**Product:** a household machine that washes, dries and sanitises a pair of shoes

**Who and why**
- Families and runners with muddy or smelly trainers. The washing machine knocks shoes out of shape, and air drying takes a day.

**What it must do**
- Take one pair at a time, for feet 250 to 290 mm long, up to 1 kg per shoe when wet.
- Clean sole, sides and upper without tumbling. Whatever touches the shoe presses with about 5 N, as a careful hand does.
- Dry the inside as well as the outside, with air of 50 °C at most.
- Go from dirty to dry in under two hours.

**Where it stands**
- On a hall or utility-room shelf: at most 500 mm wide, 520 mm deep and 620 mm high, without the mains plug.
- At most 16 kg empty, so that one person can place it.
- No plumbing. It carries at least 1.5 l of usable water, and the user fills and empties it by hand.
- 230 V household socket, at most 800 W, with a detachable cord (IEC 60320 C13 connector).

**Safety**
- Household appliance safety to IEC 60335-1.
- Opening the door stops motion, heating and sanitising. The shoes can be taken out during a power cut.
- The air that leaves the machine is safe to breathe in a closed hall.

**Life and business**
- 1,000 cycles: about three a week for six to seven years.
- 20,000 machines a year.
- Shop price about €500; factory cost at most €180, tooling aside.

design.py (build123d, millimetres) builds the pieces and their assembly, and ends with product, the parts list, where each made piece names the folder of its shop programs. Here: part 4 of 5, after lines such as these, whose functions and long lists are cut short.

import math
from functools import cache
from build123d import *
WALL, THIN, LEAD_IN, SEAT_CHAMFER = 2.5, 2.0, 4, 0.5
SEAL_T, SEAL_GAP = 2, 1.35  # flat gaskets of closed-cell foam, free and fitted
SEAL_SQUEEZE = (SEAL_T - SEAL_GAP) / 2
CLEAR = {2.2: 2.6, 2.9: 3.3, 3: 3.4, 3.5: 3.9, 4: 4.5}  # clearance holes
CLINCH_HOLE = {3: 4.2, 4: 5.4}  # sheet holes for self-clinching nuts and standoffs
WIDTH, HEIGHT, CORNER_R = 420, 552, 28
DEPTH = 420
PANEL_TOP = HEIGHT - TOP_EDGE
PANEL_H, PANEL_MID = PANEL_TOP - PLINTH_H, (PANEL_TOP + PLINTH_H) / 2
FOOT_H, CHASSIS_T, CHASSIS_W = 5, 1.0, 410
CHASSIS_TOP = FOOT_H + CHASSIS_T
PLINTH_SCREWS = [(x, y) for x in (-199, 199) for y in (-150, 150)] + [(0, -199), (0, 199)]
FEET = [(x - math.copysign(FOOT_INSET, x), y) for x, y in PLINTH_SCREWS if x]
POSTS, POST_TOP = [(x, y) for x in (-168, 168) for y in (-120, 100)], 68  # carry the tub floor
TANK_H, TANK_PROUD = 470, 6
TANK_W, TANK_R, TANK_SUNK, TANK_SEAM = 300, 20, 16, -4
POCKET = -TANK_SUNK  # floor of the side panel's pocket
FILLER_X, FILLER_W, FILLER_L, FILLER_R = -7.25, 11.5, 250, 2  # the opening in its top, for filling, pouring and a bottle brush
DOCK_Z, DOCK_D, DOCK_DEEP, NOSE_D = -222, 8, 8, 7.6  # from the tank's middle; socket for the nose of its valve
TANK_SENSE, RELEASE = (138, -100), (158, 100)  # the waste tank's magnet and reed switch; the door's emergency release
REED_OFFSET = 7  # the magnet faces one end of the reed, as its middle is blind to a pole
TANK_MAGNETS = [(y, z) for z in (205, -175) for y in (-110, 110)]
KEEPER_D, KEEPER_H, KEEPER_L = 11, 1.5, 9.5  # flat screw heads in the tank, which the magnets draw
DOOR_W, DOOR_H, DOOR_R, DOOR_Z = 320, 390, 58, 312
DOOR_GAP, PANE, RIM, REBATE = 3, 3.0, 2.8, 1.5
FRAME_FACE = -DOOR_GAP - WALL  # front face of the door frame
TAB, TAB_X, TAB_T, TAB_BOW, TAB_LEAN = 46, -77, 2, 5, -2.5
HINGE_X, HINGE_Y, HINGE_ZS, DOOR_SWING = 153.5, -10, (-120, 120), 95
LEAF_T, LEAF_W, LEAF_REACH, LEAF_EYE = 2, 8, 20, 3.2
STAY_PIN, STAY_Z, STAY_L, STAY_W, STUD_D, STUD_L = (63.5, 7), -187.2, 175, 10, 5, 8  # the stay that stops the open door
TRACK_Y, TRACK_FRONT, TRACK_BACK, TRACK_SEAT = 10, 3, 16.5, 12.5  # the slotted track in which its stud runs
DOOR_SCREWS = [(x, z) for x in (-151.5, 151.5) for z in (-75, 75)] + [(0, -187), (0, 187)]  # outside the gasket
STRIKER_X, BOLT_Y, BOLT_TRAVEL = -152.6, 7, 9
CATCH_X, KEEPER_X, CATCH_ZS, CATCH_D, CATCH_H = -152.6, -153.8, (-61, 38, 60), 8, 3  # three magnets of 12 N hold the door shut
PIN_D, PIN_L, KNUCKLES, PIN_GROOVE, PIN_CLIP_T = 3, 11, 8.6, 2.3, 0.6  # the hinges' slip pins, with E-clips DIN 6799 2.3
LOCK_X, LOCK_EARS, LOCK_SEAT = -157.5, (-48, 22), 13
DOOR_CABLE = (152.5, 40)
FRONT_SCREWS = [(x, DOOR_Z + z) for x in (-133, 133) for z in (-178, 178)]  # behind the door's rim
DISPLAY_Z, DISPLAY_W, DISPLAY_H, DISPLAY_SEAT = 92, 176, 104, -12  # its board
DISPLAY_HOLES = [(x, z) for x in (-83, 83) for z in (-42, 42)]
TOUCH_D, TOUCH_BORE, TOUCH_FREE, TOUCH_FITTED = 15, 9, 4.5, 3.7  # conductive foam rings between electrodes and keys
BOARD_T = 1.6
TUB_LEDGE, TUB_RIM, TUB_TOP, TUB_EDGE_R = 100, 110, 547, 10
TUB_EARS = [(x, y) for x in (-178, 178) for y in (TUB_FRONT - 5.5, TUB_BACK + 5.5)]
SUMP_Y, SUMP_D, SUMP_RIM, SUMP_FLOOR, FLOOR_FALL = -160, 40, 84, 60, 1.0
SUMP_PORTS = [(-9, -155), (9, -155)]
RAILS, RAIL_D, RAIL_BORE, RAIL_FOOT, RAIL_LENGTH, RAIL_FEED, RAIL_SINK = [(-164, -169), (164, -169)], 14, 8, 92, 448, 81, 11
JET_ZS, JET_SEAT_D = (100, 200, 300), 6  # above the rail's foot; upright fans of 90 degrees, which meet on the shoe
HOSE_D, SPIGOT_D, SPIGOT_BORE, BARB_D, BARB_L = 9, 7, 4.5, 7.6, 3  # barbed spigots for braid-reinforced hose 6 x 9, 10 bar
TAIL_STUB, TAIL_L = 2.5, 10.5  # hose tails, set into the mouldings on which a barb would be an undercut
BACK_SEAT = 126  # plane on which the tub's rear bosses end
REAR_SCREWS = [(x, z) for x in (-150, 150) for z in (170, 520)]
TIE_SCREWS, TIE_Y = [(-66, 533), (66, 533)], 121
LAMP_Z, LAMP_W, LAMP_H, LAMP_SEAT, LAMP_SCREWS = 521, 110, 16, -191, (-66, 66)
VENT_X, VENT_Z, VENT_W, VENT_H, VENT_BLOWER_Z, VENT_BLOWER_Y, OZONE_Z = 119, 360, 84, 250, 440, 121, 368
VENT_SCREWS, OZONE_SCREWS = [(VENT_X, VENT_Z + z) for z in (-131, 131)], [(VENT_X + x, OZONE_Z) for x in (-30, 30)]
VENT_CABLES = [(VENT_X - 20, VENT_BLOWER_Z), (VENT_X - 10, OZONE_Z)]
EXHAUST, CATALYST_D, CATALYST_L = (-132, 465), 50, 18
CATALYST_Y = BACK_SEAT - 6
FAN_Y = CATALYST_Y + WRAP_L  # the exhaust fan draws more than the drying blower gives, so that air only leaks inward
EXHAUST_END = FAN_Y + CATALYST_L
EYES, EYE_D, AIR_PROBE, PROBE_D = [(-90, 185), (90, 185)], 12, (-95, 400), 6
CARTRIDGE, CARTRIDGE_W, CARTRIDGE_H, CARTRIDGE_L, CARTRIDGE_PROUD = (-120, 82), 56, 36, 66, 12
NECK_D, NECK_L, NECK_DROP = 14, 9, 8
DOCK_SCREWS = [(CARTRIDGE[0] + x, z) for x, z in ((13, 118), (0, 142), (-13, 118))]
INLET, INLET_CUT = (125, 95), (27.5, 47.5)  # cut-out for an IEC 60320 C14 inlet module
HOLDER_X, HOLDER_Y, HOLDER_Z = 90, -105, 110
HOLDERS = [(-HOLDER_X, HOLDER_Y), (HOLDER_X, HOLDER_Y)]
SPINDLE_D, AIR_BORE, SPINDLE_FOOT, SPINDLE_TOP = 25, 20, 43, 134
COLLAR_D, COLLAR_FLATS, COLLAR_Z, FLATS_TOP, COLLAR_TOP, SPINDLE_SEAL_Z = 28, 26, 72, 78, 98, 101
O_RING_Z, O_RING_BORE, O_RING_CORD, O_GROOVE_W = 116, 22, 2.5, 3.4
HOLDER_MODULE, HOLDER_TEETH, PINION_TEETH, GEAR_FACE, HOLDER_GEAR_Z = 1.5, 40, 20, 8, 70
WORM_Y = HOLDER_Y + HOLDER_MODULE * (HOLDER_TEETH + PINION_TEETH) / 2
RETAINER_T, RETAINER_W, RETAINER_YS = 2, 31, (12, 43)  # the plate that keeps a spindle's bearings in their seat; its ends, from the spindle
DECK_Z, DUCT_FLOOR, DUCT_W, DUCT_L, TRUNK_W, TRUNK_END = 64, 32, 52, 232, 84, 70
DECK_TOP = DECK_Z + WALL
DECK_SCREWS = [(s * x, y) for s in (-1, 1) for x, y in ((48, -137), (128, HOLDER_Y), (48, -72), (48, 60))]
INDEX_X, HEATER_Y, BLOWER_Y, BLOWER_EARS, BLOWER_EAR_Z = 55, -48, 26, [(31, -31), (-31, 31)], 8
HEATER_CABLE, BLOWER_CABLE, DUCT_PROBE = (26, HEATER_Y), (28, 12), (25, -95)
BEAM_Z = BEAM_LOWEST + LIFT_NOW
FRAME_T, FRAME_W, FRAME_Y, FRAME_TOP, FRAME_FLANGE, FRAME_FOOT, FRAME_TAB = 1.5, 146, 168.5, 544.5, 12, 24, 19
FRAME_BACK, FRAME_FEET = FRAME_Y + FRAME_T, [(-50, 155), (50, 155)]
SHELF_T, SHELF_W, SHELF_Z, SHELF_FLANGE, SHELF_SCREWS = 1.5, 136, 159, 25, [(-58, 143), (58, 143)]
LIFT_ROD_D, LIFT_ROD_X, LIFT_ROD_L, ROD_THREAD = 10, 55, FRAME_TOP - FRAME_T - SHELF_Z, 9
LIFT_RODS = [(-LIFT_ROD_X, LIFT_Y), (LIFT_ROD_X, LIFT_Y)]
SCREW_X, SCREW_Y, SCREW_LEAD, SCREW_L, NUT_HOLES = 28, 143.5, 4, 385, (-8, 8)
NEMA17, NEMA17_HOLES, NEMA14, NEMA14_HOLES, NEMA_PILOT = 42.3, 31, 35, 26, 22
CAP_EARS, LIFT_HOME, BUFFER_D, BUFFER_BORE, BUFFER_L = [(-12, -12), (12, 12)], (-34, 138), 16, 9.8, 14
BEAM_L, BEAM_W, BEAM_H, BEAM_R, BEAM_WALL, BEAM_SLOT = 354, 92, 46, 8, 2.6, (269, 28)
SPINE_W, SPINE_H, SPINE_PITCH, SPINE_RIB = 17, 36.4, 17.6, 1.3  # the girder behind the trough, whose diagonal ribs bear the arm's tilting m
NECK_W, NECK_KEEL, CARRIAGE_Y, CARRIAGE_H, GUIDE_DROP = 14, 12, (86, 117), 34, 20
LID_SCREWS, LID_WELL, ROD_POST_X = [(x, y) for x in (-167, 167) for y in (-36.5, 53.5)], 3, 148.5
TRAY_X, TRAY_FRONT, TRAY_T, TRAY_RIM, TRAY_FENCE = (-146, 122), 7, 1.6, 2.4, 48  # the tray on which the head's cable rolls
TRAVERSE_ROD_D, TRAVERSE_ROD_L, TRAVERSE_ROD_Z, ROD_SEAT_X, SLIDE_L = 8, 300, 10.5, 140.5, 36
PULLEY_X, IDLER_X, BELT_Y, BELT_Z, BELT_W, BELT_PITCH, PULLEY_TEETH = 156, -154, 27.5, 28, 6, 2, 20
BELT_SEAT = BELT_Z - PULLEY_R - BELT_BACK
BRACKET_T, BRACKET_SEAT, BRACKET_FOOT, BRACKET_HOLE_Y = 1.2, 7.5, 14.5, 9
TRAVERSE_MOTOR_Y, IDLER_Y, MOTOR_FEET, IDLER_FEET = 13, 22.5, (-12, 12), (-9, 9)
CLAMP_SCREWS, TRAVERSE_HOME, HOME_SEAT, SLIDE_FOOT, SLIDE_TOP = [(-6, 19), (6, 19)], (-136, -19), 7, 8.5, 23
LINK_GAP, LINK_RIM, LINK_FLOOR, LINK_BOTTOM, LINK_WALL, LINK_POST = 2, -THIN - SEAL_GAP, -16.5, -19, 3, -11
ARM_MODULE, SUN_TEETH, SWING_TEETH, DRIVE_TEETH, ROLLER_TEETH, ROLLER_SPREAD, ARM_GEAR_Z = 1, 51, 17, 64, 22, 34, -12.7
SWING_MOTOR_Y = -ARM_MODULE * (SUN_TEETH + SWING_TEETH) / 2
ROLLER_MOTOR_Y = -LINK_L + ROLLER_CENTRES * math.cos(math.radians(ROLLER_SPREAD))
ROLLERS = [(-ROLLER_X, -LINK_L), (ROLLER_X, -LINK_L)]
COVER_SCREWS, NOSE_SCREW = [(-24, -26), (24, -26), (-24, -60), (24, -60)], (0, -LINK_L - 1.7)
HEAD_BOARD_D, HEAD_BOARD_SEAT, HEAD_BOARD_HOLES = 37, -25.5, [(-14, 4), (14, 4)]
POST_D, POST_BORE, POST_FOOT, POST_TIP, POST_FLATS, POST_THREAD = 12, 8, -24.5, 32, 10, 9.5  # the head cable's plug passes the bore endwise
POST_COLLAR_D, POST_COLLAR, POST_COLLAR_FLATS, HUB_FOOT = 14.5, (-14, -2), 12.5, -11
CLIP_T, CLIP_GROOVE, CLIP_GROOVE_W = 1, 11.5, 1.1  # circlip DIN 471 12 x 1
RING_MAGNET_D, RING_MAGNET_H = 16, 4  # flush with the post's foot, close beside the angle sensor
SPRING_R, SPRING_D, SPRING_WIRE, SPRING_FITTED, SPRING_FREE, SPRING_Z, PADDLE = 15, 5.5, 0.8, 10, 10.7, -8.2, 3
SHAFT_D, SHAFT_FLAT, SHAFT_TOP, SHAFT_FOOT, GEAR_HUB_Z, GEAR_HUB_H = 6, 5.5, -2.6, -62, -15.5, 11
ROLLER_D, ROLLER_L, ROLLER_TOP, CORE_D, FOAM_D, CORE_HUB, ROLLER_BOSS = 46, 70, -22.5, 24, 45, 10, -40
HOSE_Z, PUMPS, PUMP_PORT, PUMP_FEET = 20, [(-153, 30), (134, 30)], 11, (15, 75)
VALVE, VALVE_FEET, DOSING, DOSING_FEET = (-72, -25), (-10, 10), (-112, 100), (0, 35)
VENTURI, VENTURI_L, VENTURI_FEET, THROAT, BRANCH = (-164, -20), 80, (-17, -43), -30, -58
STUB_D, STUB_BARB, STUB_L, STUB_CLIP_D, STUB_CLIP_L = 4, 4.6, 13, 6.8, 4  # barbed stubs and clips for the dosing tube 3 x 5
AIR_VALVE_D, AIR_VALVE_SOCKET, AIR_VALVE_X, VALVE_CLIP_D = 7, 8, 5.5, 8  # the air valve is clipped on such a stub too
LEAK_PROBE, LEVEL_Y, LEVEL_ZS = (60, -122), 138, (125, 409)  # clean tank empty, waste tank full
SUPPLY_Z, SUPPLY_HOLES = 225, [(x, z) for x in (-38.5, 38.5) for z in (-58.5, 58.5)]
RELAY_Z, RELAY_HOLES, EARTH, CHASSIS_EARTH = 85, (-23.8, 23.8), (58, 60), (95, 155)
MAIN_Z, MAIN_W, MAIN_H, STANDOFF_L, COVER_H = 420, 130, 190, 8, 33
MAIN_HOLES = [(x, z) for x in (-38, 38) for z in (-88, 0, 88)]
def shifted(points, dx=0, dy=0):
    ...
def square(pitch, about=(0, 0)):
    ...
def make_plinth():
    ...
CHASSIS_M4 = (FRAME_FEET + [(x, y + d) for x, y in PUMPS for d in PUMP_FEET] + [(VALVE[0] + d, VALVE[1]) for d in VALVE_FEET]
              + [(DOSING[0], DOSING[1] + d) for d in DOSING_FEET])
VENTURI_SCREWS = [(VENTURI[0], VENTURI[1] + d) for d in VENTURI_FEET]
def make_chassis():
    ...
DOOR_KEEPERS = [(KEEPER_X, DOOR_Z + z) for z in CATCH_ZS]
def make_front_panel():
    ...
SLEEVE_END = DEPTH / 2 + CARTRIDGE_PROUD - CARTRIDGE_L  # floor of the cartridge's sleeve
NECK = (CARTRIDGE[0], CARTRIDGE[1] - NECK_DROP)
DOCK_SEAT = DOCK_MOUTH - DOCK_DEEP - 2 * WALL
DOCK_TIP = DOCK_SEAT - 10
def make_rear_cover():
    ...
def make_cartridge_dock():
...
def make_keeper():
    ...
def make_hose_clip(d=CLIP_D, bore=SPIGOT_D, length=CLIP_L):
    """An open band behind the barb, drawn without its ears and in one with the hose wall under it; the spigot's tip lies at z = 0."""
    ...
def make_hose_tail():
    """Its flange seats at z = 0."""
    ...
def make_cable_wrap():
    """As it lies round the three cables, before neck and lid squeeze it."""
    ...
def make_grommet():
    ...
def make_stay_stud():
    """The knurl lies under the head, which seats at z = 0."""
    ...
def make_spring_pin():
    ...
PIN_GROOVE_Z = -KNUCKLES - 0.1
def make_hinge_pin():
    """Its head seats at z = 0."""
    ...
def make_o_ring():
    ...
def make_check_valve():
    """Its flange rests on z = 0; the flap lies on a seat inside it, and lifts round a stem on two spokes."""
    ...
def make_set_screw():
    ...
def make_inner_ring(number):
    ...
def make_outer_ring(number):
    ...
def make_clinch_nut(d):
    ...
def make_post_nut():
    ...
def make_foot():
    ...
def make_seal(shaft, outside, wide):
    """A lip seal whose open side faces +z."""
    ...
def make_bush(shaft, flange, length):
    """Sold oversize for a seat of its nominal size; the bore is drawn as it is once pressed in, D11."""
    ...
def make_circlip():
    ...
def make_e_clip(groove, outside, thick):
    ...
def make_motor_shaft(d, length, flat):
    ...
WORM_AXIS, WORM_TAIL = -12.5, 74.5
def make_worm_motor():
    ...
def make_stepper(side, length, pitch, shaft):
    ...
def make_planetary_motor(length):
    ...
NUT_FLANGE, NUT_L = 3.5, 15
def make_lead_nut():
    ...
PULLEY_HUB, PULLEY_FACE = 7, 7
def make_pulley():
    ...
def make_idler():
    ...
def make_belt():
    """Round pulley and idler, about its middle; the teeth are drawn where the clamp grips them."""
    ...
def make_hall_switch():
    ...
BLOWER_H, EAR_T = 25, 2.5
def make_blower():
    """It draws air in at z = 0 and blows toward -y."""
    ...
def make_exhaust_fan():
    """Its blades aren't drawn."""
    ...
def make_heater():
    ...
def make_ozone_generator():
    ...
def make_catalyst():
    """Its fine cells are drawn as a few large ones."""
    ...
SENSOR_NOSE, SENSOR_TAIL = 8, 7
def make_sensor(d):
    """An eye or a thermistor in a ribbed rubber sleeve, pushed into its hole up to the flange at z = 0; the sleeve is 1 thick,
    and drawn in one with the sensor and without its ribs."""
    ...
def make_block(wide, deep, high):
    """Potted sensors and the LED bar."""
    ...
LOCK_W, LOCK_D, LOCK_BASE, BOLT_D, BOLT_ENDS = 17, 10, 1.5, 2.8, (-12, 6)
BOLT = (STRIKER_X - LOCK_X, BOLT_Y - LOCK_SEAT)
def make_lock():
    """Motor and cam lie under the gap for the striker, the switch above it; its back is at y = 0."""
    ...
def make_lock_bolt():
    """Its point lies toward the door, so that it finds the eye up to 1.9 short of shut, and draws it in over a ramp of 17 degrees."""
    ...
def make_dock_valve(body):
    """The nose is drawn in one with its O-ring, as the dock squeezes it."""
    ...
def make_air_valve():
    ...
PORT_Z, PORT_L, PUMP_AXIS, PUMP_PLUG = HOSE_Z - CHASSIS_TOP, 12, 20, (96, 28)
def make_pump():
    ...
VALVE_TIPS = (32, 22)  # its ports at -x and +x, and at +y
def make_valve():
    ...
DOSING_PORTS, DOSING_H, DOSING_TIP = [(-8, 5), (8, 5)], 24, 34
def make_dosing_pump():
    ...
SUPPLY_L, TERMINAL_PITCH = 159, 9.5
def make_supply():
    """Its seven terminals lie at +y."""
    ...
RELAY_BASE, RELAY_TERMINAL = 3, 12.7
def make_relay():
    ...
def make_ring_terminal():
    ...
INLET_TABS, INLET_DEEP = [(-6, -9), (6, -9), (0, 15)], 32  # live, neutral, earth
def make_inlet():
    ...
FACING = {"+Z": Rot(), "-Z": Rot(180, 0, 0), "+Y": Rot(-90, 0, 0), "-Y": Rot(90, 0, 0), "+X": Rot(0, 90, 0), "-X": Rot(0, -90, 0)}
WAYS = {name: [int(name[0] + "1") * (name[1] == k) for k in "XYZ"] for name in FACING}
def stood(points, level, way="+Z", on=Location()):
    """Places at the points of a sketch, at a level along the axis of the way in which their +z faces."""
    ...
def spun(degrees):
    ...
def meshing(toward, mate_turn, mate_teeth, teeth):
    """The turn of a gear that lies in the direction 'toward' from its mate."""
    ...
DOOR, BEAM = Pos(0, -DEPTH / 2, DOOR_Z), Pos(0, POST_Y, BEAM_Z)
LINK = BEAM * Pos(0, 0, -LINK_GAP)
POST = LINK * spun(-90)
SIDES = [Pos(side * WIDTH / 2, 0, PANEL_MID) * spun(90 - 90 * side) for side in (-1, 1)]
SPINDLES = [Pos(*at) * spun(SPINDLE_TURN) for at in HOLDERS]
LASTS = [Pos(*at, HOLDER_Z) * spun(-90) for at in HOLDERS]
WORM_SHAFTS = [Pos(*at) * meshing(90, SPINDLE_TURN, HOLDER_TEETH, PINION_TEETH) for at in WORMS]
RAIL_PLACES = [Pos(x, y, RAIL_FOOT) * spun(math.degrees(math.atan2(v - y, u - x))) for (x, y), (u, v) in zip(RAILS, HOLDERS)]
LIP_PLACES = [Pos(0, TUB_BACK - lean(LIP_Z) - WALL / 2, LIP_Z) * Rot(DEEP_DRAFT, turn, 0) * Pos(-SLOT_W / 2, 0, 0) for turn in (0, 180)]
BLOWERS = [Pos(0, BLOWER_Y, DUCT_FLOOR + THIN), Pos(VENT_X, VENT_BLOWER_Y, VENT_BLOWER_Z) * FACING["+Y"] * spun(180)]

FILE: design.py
HALL_SWITCHES = [Pos(-INDEX_X, HOLDER_Y, DECK_TOP) * spun(180), Pos(INDEX_X, HOLDER_Y, DECK_TOP),
                 Pos(*LIFT_HOME, FRAME_TOP - FRAME_T) * FACING["-Z"], BEAM * Pos(*TRAVERSE_HOME, HOME_SEAT + 1) * FACING["-Z"]]
LEAVES = [Pos(HINGE_X, LEAF_SEAT, DOOR_Z + z) for z in HINGE_ZS] + [DOOR * Pos(STRIKER_X, STRIKER_SEAT - LEAF_T, 0) * FACING["-Z"]]
STAY = DOOR * Pos(stud_x(0), TRACK_Y, STAY_Z - LEAF_T / 2) * spun(math.degrees(math.asin((STAY_PIN[1] - TRACK_Y) / STAY_L)))
LOCK = DOOR * Pos(LOCK_X, LOCK_SEAT, 0)
LIFT_MOTOR, CAP = Pos(SCREW_X, SCREW_Y, SHELF_Z - SHELF_T), Pos(SCREW_X, SCREW_Y, FRAME_TOP - FRAME_T)
TRAVERSE_MOTOR = BEAM * Pos(PULLEY_X, TRAVERSE_MOTOR_Y, BELT_Z) * FACING["+Y"] * spun(-90)
PULLEY = TRAVERSE_MOTOR * Pos(0, 0, BELT_Y - TRAVERSE_MOTOR_Y - PULLEY_HUB - 1 - PULLEY_FACE / 2)
IDLER = BEAM * Pos(IDLER_X, IDLER_Y, BELT_Z) * FACING["+Y"]
SWING_SHAFT = LINK * Pos(0, SWING_MOTOR_Y) * meshing(-90, -90, SUN_TEETH, SWING_TEETH)
ROLLER_DRIVE = LINK * Pos(0, ROLLER_MOTOR_Y)
ROLLER_PLACES = [LINK * Pos(*at) * meshing(-90 + side * ROLLER_SPREAD, 0, DRIVE_TEETH, ROLLER_TEETH) for side, at in zip((-1, 1), ROLLERS)]
SPINDLE_BEARINGS = stood(HOLDERS, LOWER_BEARING_Z) + stood(HOLDERS, UPPER_BEARING_Z)
SWING_BEARINGS = [LINK * Pos(0, 0, z) for z in (LINK_BOTTOM, POST_COLLAR[1])]
SMALL_MAGNETS = ([at * Pos(*INDEX_MAGNET, INDEX_SEAT) for at in SPINDLES]
                 + [BEAM * Pos(*LIFT_MAGNET, LIFT_MAGNET_SEAT), BEAM * Pos(*SLIDE_MAGNET, SLIDE_MAGNET_SEAT), SIDES[1] * Pos(SENSE_SEAT, *TANK_SENSE) * FACING["-X"]])
HINGE_PINS = [DOOR * Pos(HINGE_X, HINGE_Y, z - math.copysign(KNUCKLES / 2, z)) * FACING[way] for z, way in zip(HINGE_ZS, ("+Z", "-Z"))]
RELEASE_BEAD = SIDES[0] * Pos(SCOOP_FLOOR, *RELEASE) * FACING["+X"]
TANK_SWITCH = (TANK_SENSE[0], PANEL_MID + TANK_SENSE[1] - REED_OFFSET)
EARTHS = stood([EARTH], FRAME_BACK, "+Y") + stood([CHASSIS_EARTH], CHASSIS_TOP)
NUTS_M4 = (stood(FRAME_FEET, CHASSIS_TOP + FRAME_T) + stood(SHELF_SCREWS, FRAME_BACK, "+Y") + stood(WEB_NUTS_M4, FRAME_Y, "-Y")
           + stood([CHASSIS_EARTH], FOOT_H, "-Z"))
BOARD_Y, SENSOR_Y = FRAME_Y + STANDOFF_L, BACK_SEAT - 7
MAIN_SCREWS, LEVEL_X = shifted(MAIN_HOLES, 0, MAIN_Z), WIDTH / 2 + POCKET - WALL
LED_BAR_Y = LAMP_SEAT + 3.5
DOCK_X, DOCK_LEVEL = WIDTH / 2 + DOCK_END - TAIL_L, PANEL_MID + DOCK_Z
FLOOR_TAILS = [(*at, seat) for points, seat in ((SUMP_PORTS, SUMP_FLOOR - WALL), (RAILS, RAIL_FEED)) for at in points]
SUMP_TIP, RAIL_TIP = SUMP_FLOOR - WALL - TAIL_L, RAIL_FEED - TAIL_L
SPIGOTS = (  # what each belongs to, its tip, and the way it points
    [("Dock tail-1", (-DOCK_X, 0, DOCK_LEVEL), "+X"), ("Dock tail-2", (DOCK_X, 0, DOCK_LEVEL), "-X")]
    + [(f"Hose tail-{k + 1}", (x, y, seat - TAIL_L), "-Z") for k, (x, y, seat) in enumerate(FLOOR_TAILS)]
    + [(f"Pump-{k + 1}", (x + port, y - PORT_L, HOSE_Z), "-Y") for k, (x, y) in enumerate(PUMPS) for port in (-PUMP_PORT, PUMP_PORT)]
    + [("Valve block-1", (VALVE[0] + x, VALVE[1] + y, HOSE_Z), way) for x, y, way in ((-VALVE_TIPS[0], 0, "-X"), (VALVE_TIPS[0], 0, "+X"), (0, VALVE_TIPS[1], "+Y"))]
    + [("Venturi-1", (VENTURI[0] + x, VENTURI[1] + y, HOSE_Z), way) for x, y, way in ((0, 0, "+Y"), (0, -VENTURI_L, "-Y"), (16, BRANCH, "+X"))])
THROAT_AT = Pos(VENTURI[0], VENTURI[1] + THROAT, HOSE_Z)
DOSING_STUBS = [THROAT_AT * Pos(STUB_L, 0, 0) * FACING["+X"], Pos(*DOSING, CHASSIS_TOP) * Pos(*DOSING_PORTS[1], DOSING_TIP)]  # tips, under the pressure tube

# ---- The main board's sockets, from the top down, on its left and right edge
SOCKET_PITCH, SOCKET_TOP, SOCKET_Y = 12, MAIN_Z + 90, BOARD_Y + BOARD_T + 3
SOCKETS = {-1: ["exhaust fan", "lift home", "lamp", "left eye", "traverse motor", "traverse home", "head", "air probe", "clean level", "lock", "dosing pump",
                "spray pump", "valves", "left index", "left holder"],
           1: ["waste tank", "right eye", "vent blower", "ozone", "waste level", "display", "drain pump", "right holder", "right index", "leak", "duct probe",
               "drying blower", "lift motor", "relay", "supply"]}
HEAD_SOCKETS = [(0, 12), (9.5, -6.5), (-9.5, -6.5)]  # under the head board: arm cable, swing motor, roller motor
BEND, LANE_X, LANE_PITCH = 3, 80, 3.5  # bends in diameters; the harness's lanes behind the tub


def socket_z(name):
    row = next(row for row in SOCKETS.values() if name in row)
    return SOCKET_TOP - row.index(name) * SOCKET_PITCH


def lead(d, finish, *route):
    """A cable or hose by its corners, which are rounded; a body's name holds for the corners after it."""
    body, corners = "frame", []
    for item in route:
        if isinstance(item, str):
            body = item
        else:
            corners.append((body, Vector(item)))
    ways = [(b - a).normalized() for (_, a), (_, b) in zip(corners, corners[1:])]
    marks = [(*corners[0], ways[0])]
    for (body, corner), before, after in zip(corners[1:], ways, ways[1:]):
        back = BEND * d * math.tan(math.radians(before.get_angle(after)) / 2)
        marks += [(body, corner - before * back, before), (body, corner + after * back, after)]
    marks.append((*corners[-1], ways[-1]))
    marks = marks[:1] + [mark for before, mark in zip(marks, marks[1:]) if (mark[1] - before[1]).length > 0.3]
    return {"d": d, "finish": finish, "through": [[body, [round(v, 2) for v in at], [round(v, 3) for v in way]] for body, at, way in marks]}


def hose(*route, d=HOSE_D):
    """Braid-reinforced, 6 x 9 for 10 bar; the dosing pump's tubes are plain."""
    return lead(d, "clear", *route)


def plugged(name, d, out, *route):
    """A cable that leaves its socket sideways, as far as x = out."""
    z = socket_z(name)
    return lead(d, "black rubber", (math.copysign(MAIN_W / 2, out), SOCKET_Y, z), (out, SOCKET_Y, z), *route)


def lane(name):
    side = 1 if name in SOCKETS[1] else -1
    return side * (LANE_X + LANE_PITCH * SOCKETS[side][::-1].index(name))


def dropped(name, d, level, *route):
    """A cable that runs down its lane behind the tub to a level, and on under the tub's floor."""
    x = lane(name)
    return plugged(name, d, x, (x, SOCKET_Y, 160), (x, 135, 125), (x, 135, level), *route)


def on(place, *points):
    return [(place * Pos(*point)).position for point in points]


def arm_cable(name, d, y, legs, neck, *route):
    """Hangs in a loop behind the tub, and crosses carriage and neck into the beam."""
    (fixed, moving), (x, z), loop = legs, neck, 340
    return plugged(name, d, fixed, (fixed, y, socket_z(name)), (fixed, y, loop), (moving, y, loop), "lift", (moving, y, BEAM_Z + z), (x, y, BEAM_Z + z), *route)


def hoses():
    low, dock, tip = HOSE_Z, DOCK_LEVEL, DOCK_X
    (spray, front), (drain, _), (vx, vy), (jx, jy) = *PUMPS, VALVE, VENTURI
    front -= PORT_L
    left, right = SUMP_PORTS
    inlet, outlet = shifted(DOSING_PORTS, *DOSING)
    return [hose((-tip, 0, dock), (-128, 0, dock), (-128, 60, dock), (-128, 60, low), (vx, 60, low), (vx, vy + VALVE_TIPS[1], low)),
            hose((*left, SUMP_TIP), (*left, low), (left[0], vy, low), (vx + VALVE_TIPS[0], vy, low)),
            hose((vx - VALVE_TIPS[0], vy, low), (spray + PUMP_PORT, vy, low), (spray + PUMP_PORT, front, low)),
            hose((jx, front, low), (jx, jy, low)),
            hose((jx, jy - VENTURI_L, low), (*RAILS[0], low), (*RAILS[0], RAIL_TIP)),
            hose((jx + 16, jy + BRANCH, low), (-118, jy + BRANCH, low), (-118, RAILS[1][1], low), (*RAILS[1], low), (*RAILS[1], RAIL_TIP)),
            hose((*right, SUMP_TIP), (*right, low), (drain - PUMP_PORT, right[1], low), (drain - PUMP_PORT, front, low)),
            hose((drain + PUMP_PORT, front, low), *[(drain + PUMP_PORT, y, z) for y, z in ((-57, low), (-57, dock), (0, dock))], (tip, 0, dock)),
            hose((NECK[0], DOCK_TIP, NECK[1]), (*inlet, NECK[1]), (*inlet, CHASSIS_TOP + DOSING_TIP), d=5),
            hose((*outlet, CHASSIS_TOP + DOSING_TIP), (*outlet, 57), (-117, 70, 57), (-117, jy + THROAT, 57), (-117, jy + THROAT, low), (jx + STUB_L, jy + THROAT, low), d=5)]


def mains_wires():
    live, neutral, earth = [(INLET[0] + x, DEPTH / 2 - INLET_DEEP, INLET[1] - y) for x, y in INLET_TABS]
    to_l, to_n, to_e = [(k - 3) * TERMINAL_PITCH for k in range(3)]
    foot, heater, floor = SUPPLY_Z - SUPPLY_L / 2, DUCT_FLOOR + THIN, (CHASSIS_EARTH[0] + 14, CHASSIS_EARTH[1], CHASSIS_TOP + 2)
    upper, lower, hx, hy = RELAY_Z + RELAY_TERMINAL, RELAY_Z - RELAY_TERMINAL, *HEATER_CABLE
    return [lead(2.4, "brown rubber", live, (live[0], 164, live[2]), (85, 187, 113), (to_l, 187, 113), (to_l, 187, foot)),
            lead(2.4, "blue rubber", neutral, (neutral[0], 158, neutral[2]), (85, 187, 119), (to_n, 187, 119), (to_n, 187, foot)),
            lead(2.4, "green rubber", earth, (earth[0], 164, earth[2]), (95, FRAME_BACK + 2, EARTH[1]), (EARTH[0] + 14, FRAME_BACK + 2, EARTH[1])),
            lead(2.4, "green rubber", (EARTH[0] + 14, FRAME_BACK + 2, EARTH[1]), (84, FRAME_BACK + 2, EARTH[1]), (84, 192, 125), (to_e, 187, 125), (to_e, 187, foot)),
            lead(2.4, "green rubber", (EARTH[0] + 14, FRAME_BACK + 2, EARTH[1]), (128, FRAME_BACK + 2, EARTH[1]), (128, *floor[1:]), floor),
            lead(2.4, "brown rubber", (to_l, 180, foot), (to_l, 180, 128), (-46, 184, 128), (-46, 184, upper), (-30, 184, upper)),
            lead(2.4, "brown rubber", (-30, 184, lower), (-78, 184, lower), (-78, 150, 40), (-20, 90, 18), (hx - 1.3, hy, 18), (hx - 1.3, hy, heater)),
            lead(2.4, "blue rubber", (to_n, 180, foot), (to_n, 180, 123), (-82, 180, 110), (-82, 150, 36), (-17, 92, 15), (hx + 1.3, hy, 15), (hx + 1.3, hy, heater)),
            lead(2.4, "green rubber", floor, (121, *floor[1:]), (121, floor[1], 24), (60, 146, 24), (15, 100, 22), (hx, hy + 2.4, 22), (hx, hy + 2.4, heater))]


def release_cord():
    """Draws the lock's bolt back by hand; its bead lies in the left tank's finger scoop."""
    end, y, z = RELEASE_BEAD.position, -202, DOOR_Z - 25
    return lead(2, "black rubber", (LOCK_X - LOCK_W / 2, y, z), (-189, y, z), (-189, y, end.Z), (-189, end.Y, end.Z), end)


def low_voltage_cables():
    worm_z, plug_y, plug_z = DECK_Z + WORM_AXIS, PUMPS[0][1] + PUMP_PLUG[0], CHASSIS_TOP + PUMP_PLUG[1]
    eye, door_x, door_z = SENSOR_Y + SENSOR_TAIL, DOOR_CABLE[0], DOOR_Z + DOOR_CABLE[1]
    under, (head, swing, roller) = HEAD_BOARD_SEAT - BOARD_T - 4, HEAD_SOCKETS
    cables = [plugged("lift home", 2.5, -LANE_X, (-LANE_X, SOCKET_Y, 541), (-LANE_X, 154, 541), (-25, 154, 541), (-25, LIFT_HOME[1] + 3.5, 541)),
              plugged("lamp", 2.5, -85, (-85, SOCKET_Y, 540), (-190, 170, 540), (-190, -198, 540), (-40, -203, 540), (-40, -203, LAMP_Z), (-40, LED_BAR_Y - 4, LAMP_Z)),
              plugged("air probe", 2.5, -88, (-88, 142, socket_z("air probe")), (AIR_PROBE[0], 142, AIR_PROBE[1]), (AIR_PROBE[0], eye, AIR_PROBE[1])),
              plugged("clean level", 2.5, lane("clean level"), (lane("clean level"), SOCKET_Y, LEVEL_ZS[0]),
                      (3 - LEVEL_X, 170, LEVEL_ZS[0]), (3 - LEVEL_X, LEVEL_Y + 10, LEVEL_ZS[0])),
              plugged("waste level", 2.5, LEVEL_X - 3, (LEVEL_X - 3, SOCKET_Y, LEVEL_ZS[1]), (LEVEL_X - 3, LEVEL_Y + 10, LEVEL_ZS[1])),
              plugged("waste tank", 2.5, LEVEL_X + 1, (LEVEL_X + 1, SOCKET_Y, TANK_SWITCH[1]), (LEVEL_X - 3, 165, TANK_SWITCH[1]), (LEVEL_X - 3, TANK_SWITCH[0] + 7, TANK_SWITCH[1])),
              plugged("exhaust fan", 2.5, -76, (-76, 161, SOCKET_TOP), (-110, 161, SOCKET_TOP), (EXHAUST[0], EXHAUST_END - 1.5, SOCKET_TOP),
                      (EXHAUST[0], EXHAUST_END - 1.5, EXHAUST[1] + CATALYST_D / 2)),
              plugged("vent blower", 2.5, VENT_CABLES[0][0], (VENT_CABLES[0][0], 165, VENT_BLOWER_Z), (VENT_CABLES[0][0], VENT_BLOWER_Y + BLOWER_H, VENT_BLOWER_Z)),
              plugged("ozone", 2.5, 120, (VENT_CABLES[1][0], 165, OZONE_Z), (VENT_CABLES[1][0], BACK_SEAT + 18, OZONE_Z)),
              plugged("supply", 4, LANE_X, (LANE_X, SOCKET_Y, 130), (2.5 * TERMINAL_PITCH, SOCKET_Y, 130), (2.5 * TERMINAL_PITCH, SOCKET_Y, SUPPLY_Z - SUPPLY_L / 2)),
              plugged("relay", 2.5, lane("relay"), (lane("relay"), SOCKET_Y, RELAY_Z + RELAY_TERMINAL), (30, SOCKET_Y, RELAY_Z + RELAY_TERMINAL)),
              plugged("lift motor", 3, lane("lift motor"), (lane("lift motor"), SOCKET_Y, 150), (lane("lift motor"), SCREW_Y, 114), (SCREW_X + NEMA17 / 2, SCREW_Y, 114)),
              dropped("lock", 3, 66, (-97, 100, 66), (-150, 85, 66), (-150, -170, 66), (-157, -202, 66), (-157, -202, 130), (-163.5, -203, 200), (-163.5, -203, DOOR_Z - 42)),
              dropped("dosing pump", 2.5, 60, (-106, 138, 45), (-106, 138, CHASSIS_TOP + DOSING_H)),
              dropped("spray pump", 3, plug_z, (-125, plug_y, plug_z), (PUMPS[0][0] + 7, plug_y, plug_z)),
              dropped("drain pump", 3, 70, (lane("drain pump"), plug_y, plug_z), (PUMPS[1][0] - 7, plug_y, plug_z)),
              dropped("valves", 3, 33, (VALVE[0] - 13, 80, 33), (VALVE[0] - 13, VALVE[1] + 6, 33)),
              dropped("leak", 2.5, 9, (LEAK_PROBE[0], 90, 9), (LEAK_PROBE[0], LEAK_PROBE[1] + 10, 9)),
              dropped("duct probe", 2.5, 12, (54, 90, 12), (54, -60, 12), (*DUCT_PROBE, 12), (*DUCT_PROBE, DUCT_FLOOR - SENSOR_TAIL)),
              dropped("drying blower", 2.5, 16, (48, 90, 16), (*BLOWER_CABLE, 16), (*BLOWER_CABLE, DUCT_FLOOR + THIN)),
              dropped("display", 3, 60, (155, 90, 60), (155, -201, 60), (189, -201, 60), (189, -201, 250), (door_x, -196, 300), (door_x, -196, door_z),
                      "door", (door_x, -221, door_z), (120, -218, door_z), (105, -218, DOOR_Z + DISPLAY_Z), (DISPLAY_W / 2 - 1, -219, DOOR_Z + DISPLAY_Z)),
              arm_cable("traverse motor", 3.5, 153.5, (-99.5, -77), NECK_CABLES[0], *on(BEAM, (2.3, 54, 43), (128, 54, 43), (128, 8, 41), (PULLEY_X - NEMA14 / 2, 8, 41))),
              arm_cable("traverse home", 2.5, 149, (-96, -73), NECK_CABLES[1],
                        *on(BEAM, (-2.3, 54, 44), (-156, 54, 44), (-156, -23.7, 44), (-156, -23.7, 6.9), (-126, -23.7, 6.9))),
              arm_cable("head", 3.5, 149, (-99.5, -77), NECK_CABLES[2], *on(BEAM, (-2.3, 44, 40.2), (-86, 44, 40.2), (-86, 14, 40.2)),
                        "slide", *on(BEAM, (-40, 14, 40.2), (-22, 14, 43), (0, 0, 43)),
                        *on(LINK, (0, 0, -36)), "link", *on(LINK, (0, -10, -56), (0, -10, -78), (*head, -78), (*head, under))),
              lead(2.5, "black rubber", "link", *on(LINK, (*swing, under), (*swing, -85), (4.8, SWING_MOTOR_Y + 11, -85))),
              lead(2.5, "black rubber", "link", *on(LINK, (*roller, under), (*roller, -85), (-15, -24, -85), (-14.5, -48, -85), (-4, ROLLER_MOTOR_Y + 11.3, -85)))]
    for side, hand in ((-1, "left"), (1, "right")):
        x, z = EYES[side > 0]
        cables += [plugged(f"{hand} eye", 2.5, x, (x, 165, socket_z(f"{hand} eye") - 10), (x, 165, z), (x, eye, z)),
                   dropped(f"{hand} holder", 3, worm_z, (side * HOLDER_X, 60, worm_z), (side * HOLDER_X, WORM_Y + WORM_TAIL, worm_z)),
                   dropped(f"{hand} index", 2.5, 73, (side * 61, 100, 73), (side * 61, -55, 73), (side * 61, -80, 68), (side * 61, HOLDER_Y + 3.5, 68))]
    return cables


# ---------------------------------------------------------------- lists for the product
def copies(name, last=1, first=1):
    return [f"{name}-{k}" for k in range(first, last + 1)]


def one(*names):
    """Copies by name; a name without a number means the first."""
    return [name if name[-1].isdigit() or name[0] == "@" else f"{name}-1" for name in names]


def joined(pieces, hosts, how):
    """Joins each piece to its host; the hosts are taken in turn."""
    return [[piece, hosts[k % len(hosts)], how] for k, piece in enumerate(pieces)]


def put(what, way=None, travel=25, **more):
    step = {"put": one(what) if isinstance(what, str) else what, **more}
    return {**step, "from": WAYS[way], "travel": travel} if way else step


def group(name, *steps):
    return {"group": name, "steps": list(steps)}


def bearing(name, *numbers):
    return [f"{name} bearing {ring}-{k}" for k in numbers for ring in ("inner", "outer")]


def made(material, finish, *names, **more):
    return {name: {"folder": name.lower().replace(" ", "_"), "material": material, "finish": finish, **more} for name in names}


def standard(size, *names, **more):
    return {name: {"bought": size, **more} for name in names}


def stainless(size, *names):
    return standard(size, *names, material="stainless steel 304", finish="stainless steel")


def hose_clips(*hosts):
    return [put([f"Hose clip-{k + 1}"], way, 10) for k, (host, _, way) in enumerate(SPIGOTS) if host in one(*hosts)]


def unit(name, material, finish, grams, **more):
    return {"bought": name, "material": material, "finish": finish, "grams": grams, **more}


def hinge(name, parent, body, at, axis="+Z", **more):
    return {"name": name, "type": "hinge", "on": parent, "moves": body, "at": [round(v, 3) for v in at], "axis": WAYS[axis], **more}


def slide(name, parent, body, at, axis, travel, **more):
    return {**hinge(name, parent, body, at, axis, range=travel, **more), "type": "slide"}


def male(d, pitch, start, end):
    return {"male": True, "d": d, "pitch": pitch, "from": [0, 0, start], "to": [0, 0, end]}


if __name__ == "__main__":
    assembly = Compound(children=[
        Pos(0, 0, FOOT_H) * make_chassis(),  # Chassis-1
        *[at * make_foot() for at in stood(FEET, FOOT_H)],  # Foot
        Location() * make_plinth(),  # Plinth-1
        Location() * make_front_panel(),  # Front panel-1
        Location() * make_rear_cover(),  # Rear cover-1
        *[at * make_side_panel() for at in SIDES],  # Side panel
        Pos(0, 0, PANEL_TOP) * make_top(),  # Top-1
        *[at * make_tank_face() for at in SIDES],  # Tank face
        *[at * make_tank_back() for at in SIDES],  # Tank back
        *[at * Pos(FILLER_X, 0, TANK_H / 2) * make_tank_cap() for at in SIDES],  # Tank cap
        *[at * Pos(-TANK_SUNK, 0, DOCK_Z) * FACING["-X"] * make_dock_valve(10) for at in SIDES],  # Tank valve
        *[at * Pos(DOCK_END, 0, DOCK_Z) * FACING["-X"] * make_hose_tail() for at in SIDES],  # Dock tail
        *[at * Pos(KEEPER_H - TANK_SUNK, *spot) * FACING["-X"] * make_keeper() for spot in TANK_MAGNETS for at in SIDES],  # Keeper screw
        *[at * Pos(POCKET, *spot) * FACING["-X"] * make_plain(10, 3) for spot in TANK_MAGNETS for at in SIDES],  # Panel magnet
        Pos(-LEVEL_X, LEVEL_Y, LEVEL_ZS[0]) * FACING["+X"] * make_block(28, 20, 6),  # Level sensor-1
        Pos(LEVEL_X, LEVEL_Y, LEVEL_ZS[1]) * FACING["-X"] * make_block(28, 20, 6),  # Level sensor-2
        Pos(LEVEL_X, *TANK_SWITCH) * FACING["-X"] * make_block(23, 14, 6),  # Tank switch-1
        RELEASE_BEAD * make_plain(8, 8),  # Release bead-1
        Pos(CARTRIDGE[0], SLEEVE_END, CARTRIDGE[1]) * make_cartridge(),  # Cartridge-1
        Pos(NECK[0], SLEEVE_END - NECK_L, NECK[1]) * FACING["-Y"] * make_dock_valve(NECK_D - 2),  # Cartridge valve-1
        Location() * make_cartridge_dock(),  # Cartridge dock-1
        *[at * make_screw(2.9, 9.5) for at in stood(DOCK_SCREWS, DOCK_SEAT + WALL, "+Y")],  # Dock screw
        Pos(INLET[0], DEPTH / 2, INLET[1]) * FACING["+Y"] * make_inlet(),  # Mains inlet-1
        *[at * make_screw(2.9, 9.5) for at in stood(PLINTH_SCREWS, FOOT_H, "-Z")],  # Plinth screw
        *[at * make_screw(3.5, 13) for at in stood(POSTS, POST_TOP - WALL, "-Z")],  # Post screw
        *[at * make_screw(2.9, 13) for at in stood(FRONT_SCREWS, 3 - DEPTH / 2, "-Y")],  # Front screw
        *[at * make_screw(3.5, 9.5) for at in stood(REAR_SCREWS, BACK_SEAT + WALL, "+Y")],  # Rear screw

        DOOR * make_door_panel(),  # Door panel-1
        DOOR * make_light_guide(),  # Light guide-1
        DOOR * make_light_mask(),  # Light mask-1
        DOOR * make_door_frame(),  # Door frame-1
        DOOR * Pos(0, -DOOR_GAP, 0) * FACING["+Y"] * make_door_gasket(),  # Door gasket-1
        DOOR * Pos(TAB_X, FRAME_FACE, TAB_ROOT) * FACING["-Y"] * make_pull_tab(),  # Pull tab-1
        DOOR * Pos(0, DISPLAY_SEAT, DISPLAY_Z) * FACING["-Y"] * make_display_board(),  # Display board-1
        *[at * make_plain(TOUCH_D, TOUCH_FREE, TOUCH_BORE) for at in stood(TOUCH_KEYS, BOARD_FACE, "-Y", DOOR)],  # Touch ring
        *[at * make_screw(2.9, 9.5) for at in stood(shifted(DISPLAY_HOLES, 0, DISPLAY_Z), DISPLAY_SEAT - BOARD_T, "-Y", DOOR)],  # Display screw
        *[at * make_hinge_leaf() for at in LEAVES],  # Hinge leaf
        *[at * make_hinge_pin() for at in HINGE_PINS],  # Hinge pin
        *[at * Pos(0, 0, PIN_GROOVE_Z - PIN_CLIP_T) * spun(180) * make_e_clip(PIN_GROOVE, 6, PIN_CLIP_T) for at in HINGE_PINS],  # Hinge clip
        *[at * make_plain(CATCH_D, CATCH_H) for at in stood([(CATCH_X, z) for z in CATCH_ZS], -KEEPER_H, "-Y", DOOR)],  # Door magnet
        *[at * make_keeper() for at in stood(DOOR_KEEPERS, -DEPTH / 2, "-Y")],  # Door keeper
        *[at * make_screw(2.9, 9.5) for at in stood(HINGE_SCREWS, LEAF_SEAT - LEAF_T, "-Y")],  # Hinge screw
        *[at * make_screw(2.9, 8) for at in stood(STRIKER_SCREWS, STRIKER_SEAT - LEAF_T, "-Y", DOOR)],  # Striker screw
        *[at * make_screw(2.9, 9.5) for at in stood(DOOR_SCREWS, -DOOR_GAP, "+Y", DOOR)],  # Door screw
        STAY * make_stay(),  # Stay-1
        STAY * Pos(0, 0, LEAF_T) * make_stay_stud(),  # Stay stud-1

        DOOR * Pos(*STAY_PIN, FORK_FOOT - 1.1) * make_spring_pin(),  # Stay pin-1
        DOOR * Pos(0, 0, TRACK_TOP) * make_stay_track(),  # Stay track-1
        *[at * make_screw(2.9, 8) for at in stood(TRACK_SCREWS, TRACK_SEAT - LEAF_T - DEPTH / 2, "-Y")],  # Track screw
        LOCK * make_lock(),  # Door lock-1
        LOCK * Pos(*BOLT) * make_lock_bolt(),  # Lock bolt-1
        *[at * make_screw(2.9, 8) for at in stood([(0, z) for z in LOCK_EARS], -LOCK_BASE, "-Y", LOCK)],  # Lock screw

        Location() * make_tub_floor(),  # Tub floor-1
        Location() * make_tub(),  # Tub-1
        Pos(0, 0, TUB_LEDGE - SEAL_SQUEEZE) * make_tub_gasket(),  # Tub gasket-1
        *[at * make_screw(3.5, 13) for at in stood(TUB_EARS, TUB_RIM + 3)],  # Tub screw
        *[at * make_slot_lip() for at in LIP_PLACES],  # Slot lip
        Pos(0, LAMP_SEAT, LAMP_Z) * make_lamp_lens(),  # Lamp lens-1
        Pos(0, LAMP_SEAT - SEAL_SQUEEZE, LAMP_Z) * FACING["+Y"] * make_lamp_gasket(),  # Lamp gasket-1
        Pos(0, LED_BAR_Y, LAMP_Z) * FACING["-Y"] * make_block(100, 10, 4),  # Lamp-1
        *[at * make_screw(2.9, 9.5) for at in stood([(x, LAMP_Z) for x in LAMP_SCREWS], LAMP_SEAT - 6, "-Y")],  # Lamp screw
        Pos(VENT_X, BACK_SEAT, VENT_Z) * make_vent_duct(),  # Vent duct-1
        Pos(VENT_X, BACK_SEAT - SEAL_GAP - SEAL_SQUEEZE, VENT_Z) * FACING["+Y"] * make_vent_gasket(),  # Vent gasket-1
        *[at * make_grommet() for at in stood(VENT_CABLES, BACK_SEAT + VENT_DEEP - 1, "+Y")],  # Grommet
        Pos(VENT_X, BACK_SEAT, OZONE_Z) * FACING["+Y"] * make_ozone_generator(),  # Ozone generator-1
        *[at * make_screw(2.9, 9.5) for at in stood(OZONE_SCREWS + VENT_SCREWS, BACK_SEAT + THIN, "+Y")],  # Vent screw
        *[at * make_blower() for at in BLOWERS],  # Blower
        *[at * make_screw(2.9, 9.5) for blower in BLOWERS for at in stood(BLOWER_EARS, BLOWER_EAR_Z + EAR_T, "+Z", blower)],  # Blower screw
        Pos(EXHAUST[0], CATALYST_Y, EXHAUST[1]) * FACING["+Y"] * make_catalyst(),  # Catalyst-1
        Pos(EXHAUST[0], FAN_Y, EXHAUST[1]) * FACING["+Y"] * make_exhaust_fan(),  # Exhaust fan-1
        *[Pos(EXHAUST[0], y, EXHAUST[1]) * FACING["+Y"] * make_catalyst_wrap() for y in (CATALYST_Y, FAN_Y)],  # Catalyst wrap
        *[at * make_sensor(EYE_D) for at in stood(EYES, SENSOR_Y, "+Y")],  # Eye
        *[at * make_sensor(PROBE_D) for at in stood([DUCT_PROBE], DUCT_FLOOR, "-Z") + stood([AIR_PROBE], SENSOR_Y, "+Y")],  # Thermistor
        *[at * make_spray_rail() for at in RAIL_PLACES],  # Spray rail
        *[at * Pos(RAIL_D / 2, 0, z) * FACING["+X"] * make_jet() for at in RAIL_PLACES for z in JET_ZS],  # Jet
        Pos(0, SUMP_Y, floor_z(SUMP_D / 2 + 4, SUMP_Y)) * make_filter(),  # Filter-1
        Pos(0, SUMP_Y, floor_z(SUMP_D / 2 + 4, SUMP_Y) - 17.6) * make_plain(SUMP_D - 5, 0.8),  # Filter mesh-1

        *[at * make_pump() for at in stood(PUMPS, CHASSIS_TOP)],  # Pump
        Pos(*VALVE, CHASSIS_TOP) * make_valve(),  # Valve block-1
        Pos(*DOSING, CHASSIS_TOP) * make_dosing_pump(),  # Dosing pump-1
        Pos(*VENTURI, HOSE_Z) * make_venturi(),  # Venturi-1
        THROAT_AT * Pos(-AIR_VALVE_X, 0, 0) * FACING["-X"] * make_air_valve(),  # Air valve-1
        THROAT_AT * Pos(-STUB_L, 0, 0) * FACING["-X"] * make_hose_clip(VALVE_CLIP_D, AIR_VALVE_D, STUB_CLIP_L),  # Valve clip-1
        *[at * make_hose_clip(STUB_CLIP_D, STUB_D, STUB_CLIP_L) for at in DOSING_STUBS],  # Tube clip
        *[Pos(*seat) * FACING["-Z"] * make_hose_tail() for seat in FLOOR_TAILS],  # Hose tail
        *[Pos(*tip) * FACING[way] * make_hose_clip() for _, tip, way in SPIGOTS],  # Hose clip
        Pos(*LEAK_PROBE, CHASSIS_TOP) * make_block(14, 20, 6),  # Leak probe-1
        *[at * make_screw(4, 6) for at in stood(CHASSIS_M4, FOOT_H, "-Z")],  # Chassis screw
        *[at * make_screw(2.9, 9.5) for at in stood(VENTURI_SCREWS, FOOT_H, "-Z")],  # Venturi screw

        Location() * make_drive_deck(),  # Drive deck-1
        Location() * make_air_duct(),  # Air duct-1
        *[at * make_screw(3.5, 16) for at in stood(DECK_SCREWS, DECK_Z - THIN, "-Z")],  # Deck screw
        Pos(0, HEATER_Y, DUCT_FLOOR + THIN) * make_heater(),  # Heater-1
        *[at * make_worm_motor() for at in stood(WORMS, DECK_Z)],  # Worm motor
        *[at * Pos(0, 0, DECK_Z) * make_motor_shaft(SHAFT_D, 14, 11) for at in WORM_SHAFTS],  # Worm motor shaft
        *[at * make_screw(3, 6) for at in stood(WORM_REAR_SCREWS, DECK_TOP)],  # Worm motor screw
        *[at * make_bearing_retainer() for at in stood(HOLDERS, DECK_TOP)],  # Bearing retainer
        *[at * make_sunk_screw(8) for at in stood(RETAINER_SCREWS, DECK_TOP + RETAINER_T)],  # Retainer screw
        *[at * Pos(0, 0, HOLDER_GEAR_Z - WALL) * make_holder_pinion() for at in WORM_SHAFTS],  # Holder pinion
        *[at * make_holder_wheel() for at in SPINDLES],  # Holder wheel
        *[at * make_spindle() for at in SPINDLES],  # Spindle
        *[at * make_inner_ring(6805) for at in SPINDLE_BEARINGS],  # Spindle bearing inner
        *[at * make_outer_ring(6805) for at in SPINDLE_BEARINGS],  # Spindle bearing outer
        *[at * make_seal(SPINDLE_D, 35, 7) for at in stood(HOLDERS, SPINDLE_SEAL_Z)],  # Spindle seal
        *[at * make_bearing_spacer() for at in stood(HOLDERS, LOWER_BEARING_Z + 7)],  # Bearing spacer
        *[at * make_o_ring() for at in stood(HOLDERS, O_RING_Z)],  # O-ring
        *[at * make_check_valve() for at in stood(HOLDERS, SPINDLE_TOP)],  # Check valve
        *[at * make_holder_half() for at in LASTS],  # Holder half
        *[at * make_holder_other_half() for at in LASTS],  # Holder other half
        *[at * make_plain(8, 2, CLEAR[2.2]) for at in SMALL_MAGNETS],  # Index magnet
        *[at * Pos(0, 0, 2) * make_screw(2.2, 6.5) for at in SMALL_MAGNETS],  # Magnet screw
        *[at * make_hall_switch() for at in HALL_SWITCHES],  # Hall switch
        *[at * make_screw(2.9, 8) for at in stood(INDEX_SCREWS, DECK_TOP + 1) + stood([TRAVERSE_HOME], HOME_SEAT + 1, "+Z", BEAM)],  # Hall screw

        Location() * make_rear_frame(),  # Rear frame-1
        *[at * make_clinch_nut(4) for at in NUTS_M4],  # Large clinch nut
        *[at * make_clinch_nut(3) for at in stood(WEB_NUTS_M3, FRAME_Y, "-Y") + stood([LIFT_HOME], FRAME_TOP)],  # Small clinch nut
        *[at * make_plain(CLINCH_HOLE[3], STANDOFF_L, 3) for at in stood(MAIN_SCREWS, FRAME_Y, "+Y")],  # Standoff
        *[at * make_screw(2.9, 8) for at in stood(TIE_SCREWS, TIE_Y + FRAME_T, "+Y")],  # Tie screw
        HALL_SWITCHES[2] * Pos(0, 0, 1) * make_screw(3, 5),  # Home screw-1
        Pos(0, FRAME_BACK, SUPPLY_Z) * FACING["+Y"] * make_supply(),  # Power supply-1
        *[at * make_screw(3, 5) for at in stood(shifted(SUPPLY_HOLES, 0, SUPPLY_Z), FRAME_Y, "-Y")],  # Supply screw
        Pos(0, FRAME_BACK, RELAY_Z) * FACING["+Y"] * make_relay(),  # Heater relay-1
        *[at * make_screw(4, 8) for at in stood(WEB_NUTS_M4[:2], FRAME_BACK + RELAY_BASE, "+Y")],  # Relay screw
        *[at * make_ring_terminal() for at in EARTHS],  # Earth terminal
        *[at * Pos(0, 0, 0.8) * make_plain(8, 0.5, 4.3) for at in EARTHS],  # Earth washer
        *[at * Pos(0, 0, 1.3) * make_screw(4, 5) for at in EARTHS],  # Earth screw
        Pos(0, BOARD_Y, MAIN_Z) * FACING["+Y"] * spun(180) * make_main_board(),  # Main board-1
        Pos(0, FRAME_BACK, MAIN_Z) * FACING["+Y"] * make_board_cover(),  # Board cover-1
        *[at * make_screw(3, 6) for at in stood(MAIN_SCREWS, BOARD_Y + BOARD_T, "+Y") + stood(WEB_NUTS_M3, FRAME_BACK + THIN, "+Y")],  # Board screw

        Location() * make_motor_shelf(),  # Motor shelf-1
        *[at * make_screw(4, 6) for at in stood(SHELF_SCREWS, FRAME_Y - SHELF_T, "-Y")],  # Shelf screw
        *[at * make_lift_rod() for at in stood(LIFT_RODS, SHELF_Z)],  # Lift rod
        *[at * make_screw(4, 8) for at in stood(LIFT_RODS, SHELF_Z - SHELF_T, "-Z") + stood(LIFT_RODS, FRAME_TOP)],  # Rod screw
        *[at * make_buffer() for at in stood(LIFT_RODS, SHELF_Z) + stood(LIFT_RODS, FRAME_TOP - FRAME_T, "-Z")],  # Buffer
        LIFT_MOTOR * make_stepper(NEMA17, 48, NEMA17_HOLES, 8),  # Lift motor-1
        LIFT_MOTOR * make_motor_shaft(8, SCREW_L, 0),  # Lead screw-1
        BEAM * Pos(*NUT, -NUT_FLANGE) * make_lead_nut(),  # Lead nut-1
        *[at * make_screw(3, 5) for at in stood(square(NEMA17_HOLES), SHELF_T, "+Z", LIFT_MOTOR) + stood(square(NEMA14_HOLES), BRACKET_T, "+Z", TRAVERSE_MOTOR)],  # Stepper screw
        *[at * make_screw(2.9, 9.5) for at in stood([(NUT[0] + x, NUT[1]) for x in NUT_HOLES], -NUT_FLANGE, "-Z", BEAM)],  # Nut screw
        CAP * make_bearing_cap(),  # Bearing cap-1
        CAP * FACING["-Z"] * make_inner_ring(608),  # Screw bearing inner-1
        CAP * FACING["-Z"] * make_outer_ring(608),  # Screw bearing outer-1
        *[at * make_screw(2.9, 9.5) for at in stood(CAP_EARS, FRAME_T, "+Z", CAP)],  # Cap screw

        BEAM * make_beam(),  # Beam-1
        BEAM * Pos(0, 0, BEAM_H) * make_beam_lid(),  # Beam lid-1
        BEAM * Pos(0, NECK_END - 4.2, 0) * make_cable_wrap(),  # Cable wrap-1
        BEAM * Pos(0, 0, SPINE_H) * make_cable_tray(),  # Cable tray-1
        *[at * make_screw(2.9, 9.5) for at in stood(TRAY_SCREWS, SPINE_H + TRAY_T, "+Z", BEAM)],  # Tray screw
        *[at * make_screw(2.9, 9.5) for at in stood(LID_SCREWS, BEAM_H + THIN - LID_WELL, "+Z", BEAM)],  # Lid screw
        *[at * make_bush(LIFT_ROD_D, 18, 10) for at in stood(GUIDES, -GUIDE_DROP - 1, "+Z", BEAM) + stood(GUIDES, CARRIAGE_H + 1, "-Z", BEAM)],  # Lift bush
        *[at * make_traverse_rod() for at in stood(SLIDE_RINGS, 0, "+X", BEAM)],  # Traverse rod
        BEAM * Pos(PULLEY_X, TRAVERSE_MOTOR_Y, BRACKET_SEAT) * make_motor_bracket(),  # Motor bracket-1
        BEAM * Pos(IDLER_X, IDLER_Y, BRACKET_SEAT) * spun(180) * make_idler_bracket(),  # Idler bracket-1
        *[at * make_screw(2.9, 8) for at in stood(MOTOR_FOOT_SCREWS + IDLER_FOOT_SCREWS, BRACKET_SEAT + BRACKET_T, "+Z", BEAM)],  # Bracket screw
        TRAVERSE_MOTOR * make_stepper(NEMA14, 40, NEMA14_HOLES, 5),  # Traverse motor-1
        TRAVERSE_MOTOR * make_motor_shaft(5, 20, 17),  # Traverse motor shaft-1
        PULLEY * make_pulley(),  # Pulley-1
        PULLEY * Pos(7, 0, PULLEY_HUB / 2) * FACING["+X"] * make_set_screw(),  # Set screw-1
        IDLER * Pos(0, 0, -BRACKET_T) * FACING["-Z"] * make_clinch_nut(4),  # Idler nut-1
        IDLER * make_idler(),  # Idler-1
        IDLER * make_plain(6, 10, 4.05),  # Idler sleeve-1
        IDLER * Pos(0, 0, 10) * make_screw(4, 14),  # Idler screw-1
        BEAM * Pos(0, BELT_Y, BELT_Z) * make_belt(),  # Belt-1

        BEAM * make_slide(),  # Slide-1
        *[at * make_bush(TRAVERSE_ROD_D, 15, 10) for at in stood(SLIDE_RINGS, -SLIDE_L / 2 - 1, "+X", BEAM) + stood(SLIDE_RINGS, SLIDE_L / 2 + 1, "-X", BEAM)],  # Slide bush
        BEAM * Pos(0, 0, BELT_SEAT) * make_belt_clamp(),  # Belt clamp-1
        *[at * make_screw(2.9, 13) for at in stood(CLAMP_SCREWS, BELT_SEAT + CLAMP_TOP, "+Z", BEAM)],  # Clamp screw
        POST * make_swing_post(),  # Swing post-1
        POST * Pos(0, 0, POST_FLATS_Z) * make_post_washer(),  # Post washer-1
        BEAM * Pos(0, 0, SLIDE_TOP) * make_post_nut(),  # Post nut-1
        LINK * Pos(0, 0, POST_TIP - 6) * make_plain(POST_BORE + 0.9, 6, 3.2),  # Cable seal-1
        LINK * Pos(0, 0, LINK_BOTTOM - CLIP_T) * make_circlip(),  # Circlip-1
        LINK * Pos(0, 0, POST_FOOT) * make_plain(RING_MAGNET_D, RING_MAGNET_H, POST_D + 0.05),  # Ring magnet-1
        POST * make_swing_wheel(),  # Swing wheel-1
        POST * make_spring_hub(),  # Spring hub-1
        *[POST * Pos(x, side * PADDLE / 2, SPRING_Z) * Rot(-90 * side, 0, 0) * make_series_spring() for x in (-SPRING_R, SPRING_R) for side in (-1, 1)],  # Series spring
        *[at * make_inner_ring(6801) for at in SWING_BEARINGS],  # Swing bearing inner
        *[at * make_outer_ring(6801) for at in SWING_BEARINGS],  # Swing bearing outer
        LINK * Pos(0, 0, 4) * make_seal(POST_D, POST_SEAL_D, 4),  # Post seal-1

        LINK * make_link(),  # Link-1
        LINK * make_link_lid(),  # Link lid-1
        LINK * Pos(0, 0, LINK_RIM - SEAL_SQUEEZE) * make_link_gasket(),  # Link gasket-1
        LINK * make_motor_cover(),  # Motor cover-1
        LINK * Pos(0, 0, LINK_BOTTOM - SEAL_GAP - SEAL_SQUEEZE) * make_cover_gasket(),  # Cover gasket-1
        *[at * make_screw(2.9, 19) for at in stood(COVER_SCREWS, LINK_BOTTOM - SEAL_GAP - THIN, "-Z", LINK)],  # Cover screw
        LINK * Pos(*NOSE_SCREW, LINK_BOTTOM) * FACING["-Z"] * make_screw(2.9, 16),  # Nose screw-1
        LINK * Pos(0, 0, HEAD_BOARD_SEAT - BOARD_T) * make_head_board(),  # Head board-1
        *[at * make_screw(2.2, 6.5) for at in stood(HEAD_BOARD_HOLES, HEAD_BOARD_SEAT - BOARD_T, "-Z", LINK)],  # Head board screw
        LINK * Pos(0, SWING_MOTOR_Y, LINK_BOTTOM) * make_planetary_motor(70),  # Swing motor-1
        SWING_SHAFT * Pos(0, 0, LINK_BOTTOM) * make_motor_shaft(SHAFT_D, 16, 12.5),  # Swing motor shaft-1
        SWING_SHAFT * Pos(0, 0, GEAR_HUB_Z + 0.5) * make_swing_pinion(),  # Swing pinion-1
        ROLLER_DRIVE * Pos(0, 0, LINK_BOTTOM) * make_planetary_motor(70),  # Roller motor-1
        ROLLER_DRIVE * Pos(0, 0, LINK_BOTTOM) * make_motor_shaft(SHAFT_D, 16, 12.5),  # Roller motor shaft-1
        *[at * make_screw(3, 6) for at in stood(LINK_MOTOR_SCREWS, LINK_FLOOR, "+Z", LINK)],  # Link motor screw
        ROLLER_DRIVE * Pos(0, 0, GEAR_HUB_Z) * make_drive_gear(),  # Drive gear-1
        *[at * Pos(0, 0, GEAR_HUB_Z) * make_roller_gear() for at in ROLLER_PLACES],  # Roller gear
        *[at * make_roller_shaft() for at in ROLLER_PLACES],  # Roller shaft
        *[at * Pos(0, 0, E_CLIP_Z) * make_e_clip(E_GROOVE_D, 11, 0.7) for at in ROLLER_PLACES],  # E-clip
        *[at * make_bush(SHAFT_D, 12, 6) for at in stood(ROLLERS, GEAR_HUB_Z, "-Z", LINK) + stood(ROLLERS, ROLLER_BOSS + 4, "+Z", LINK)],  # Roller bush
        *[at * make_seal(SHAFT_D, 12, 4) for at in stood(ROLLERS, ROLLER_BOSS + 4, "-Z", LINK)],  # Roller seal
        *[at * make_roller_core() for at in ROLLER_PLACES],  # Roller core
        *[at * make_screw(3, 8) for at in stood(ROLLERS, SHAFT_FOOT - THIN, "-Z", LINK)],  # Roller screw
        *[at * Pos(0, 0, ROLLER_TOP - ROLLER_L) * make_roller_foam() for at in ROLLER_PLACES],  # Roller foam
        *[at * Pos(0, 0, ROLLER_TOP - ROLLER_L) * make_roller_sleeve() for at in ROLLER_PLACES],  # Roller sleeve
    ])

    WORM_MOTOR = "worm gear motor 24 V 5 W, 10 rpm, 1 N m, with Hall encoder"
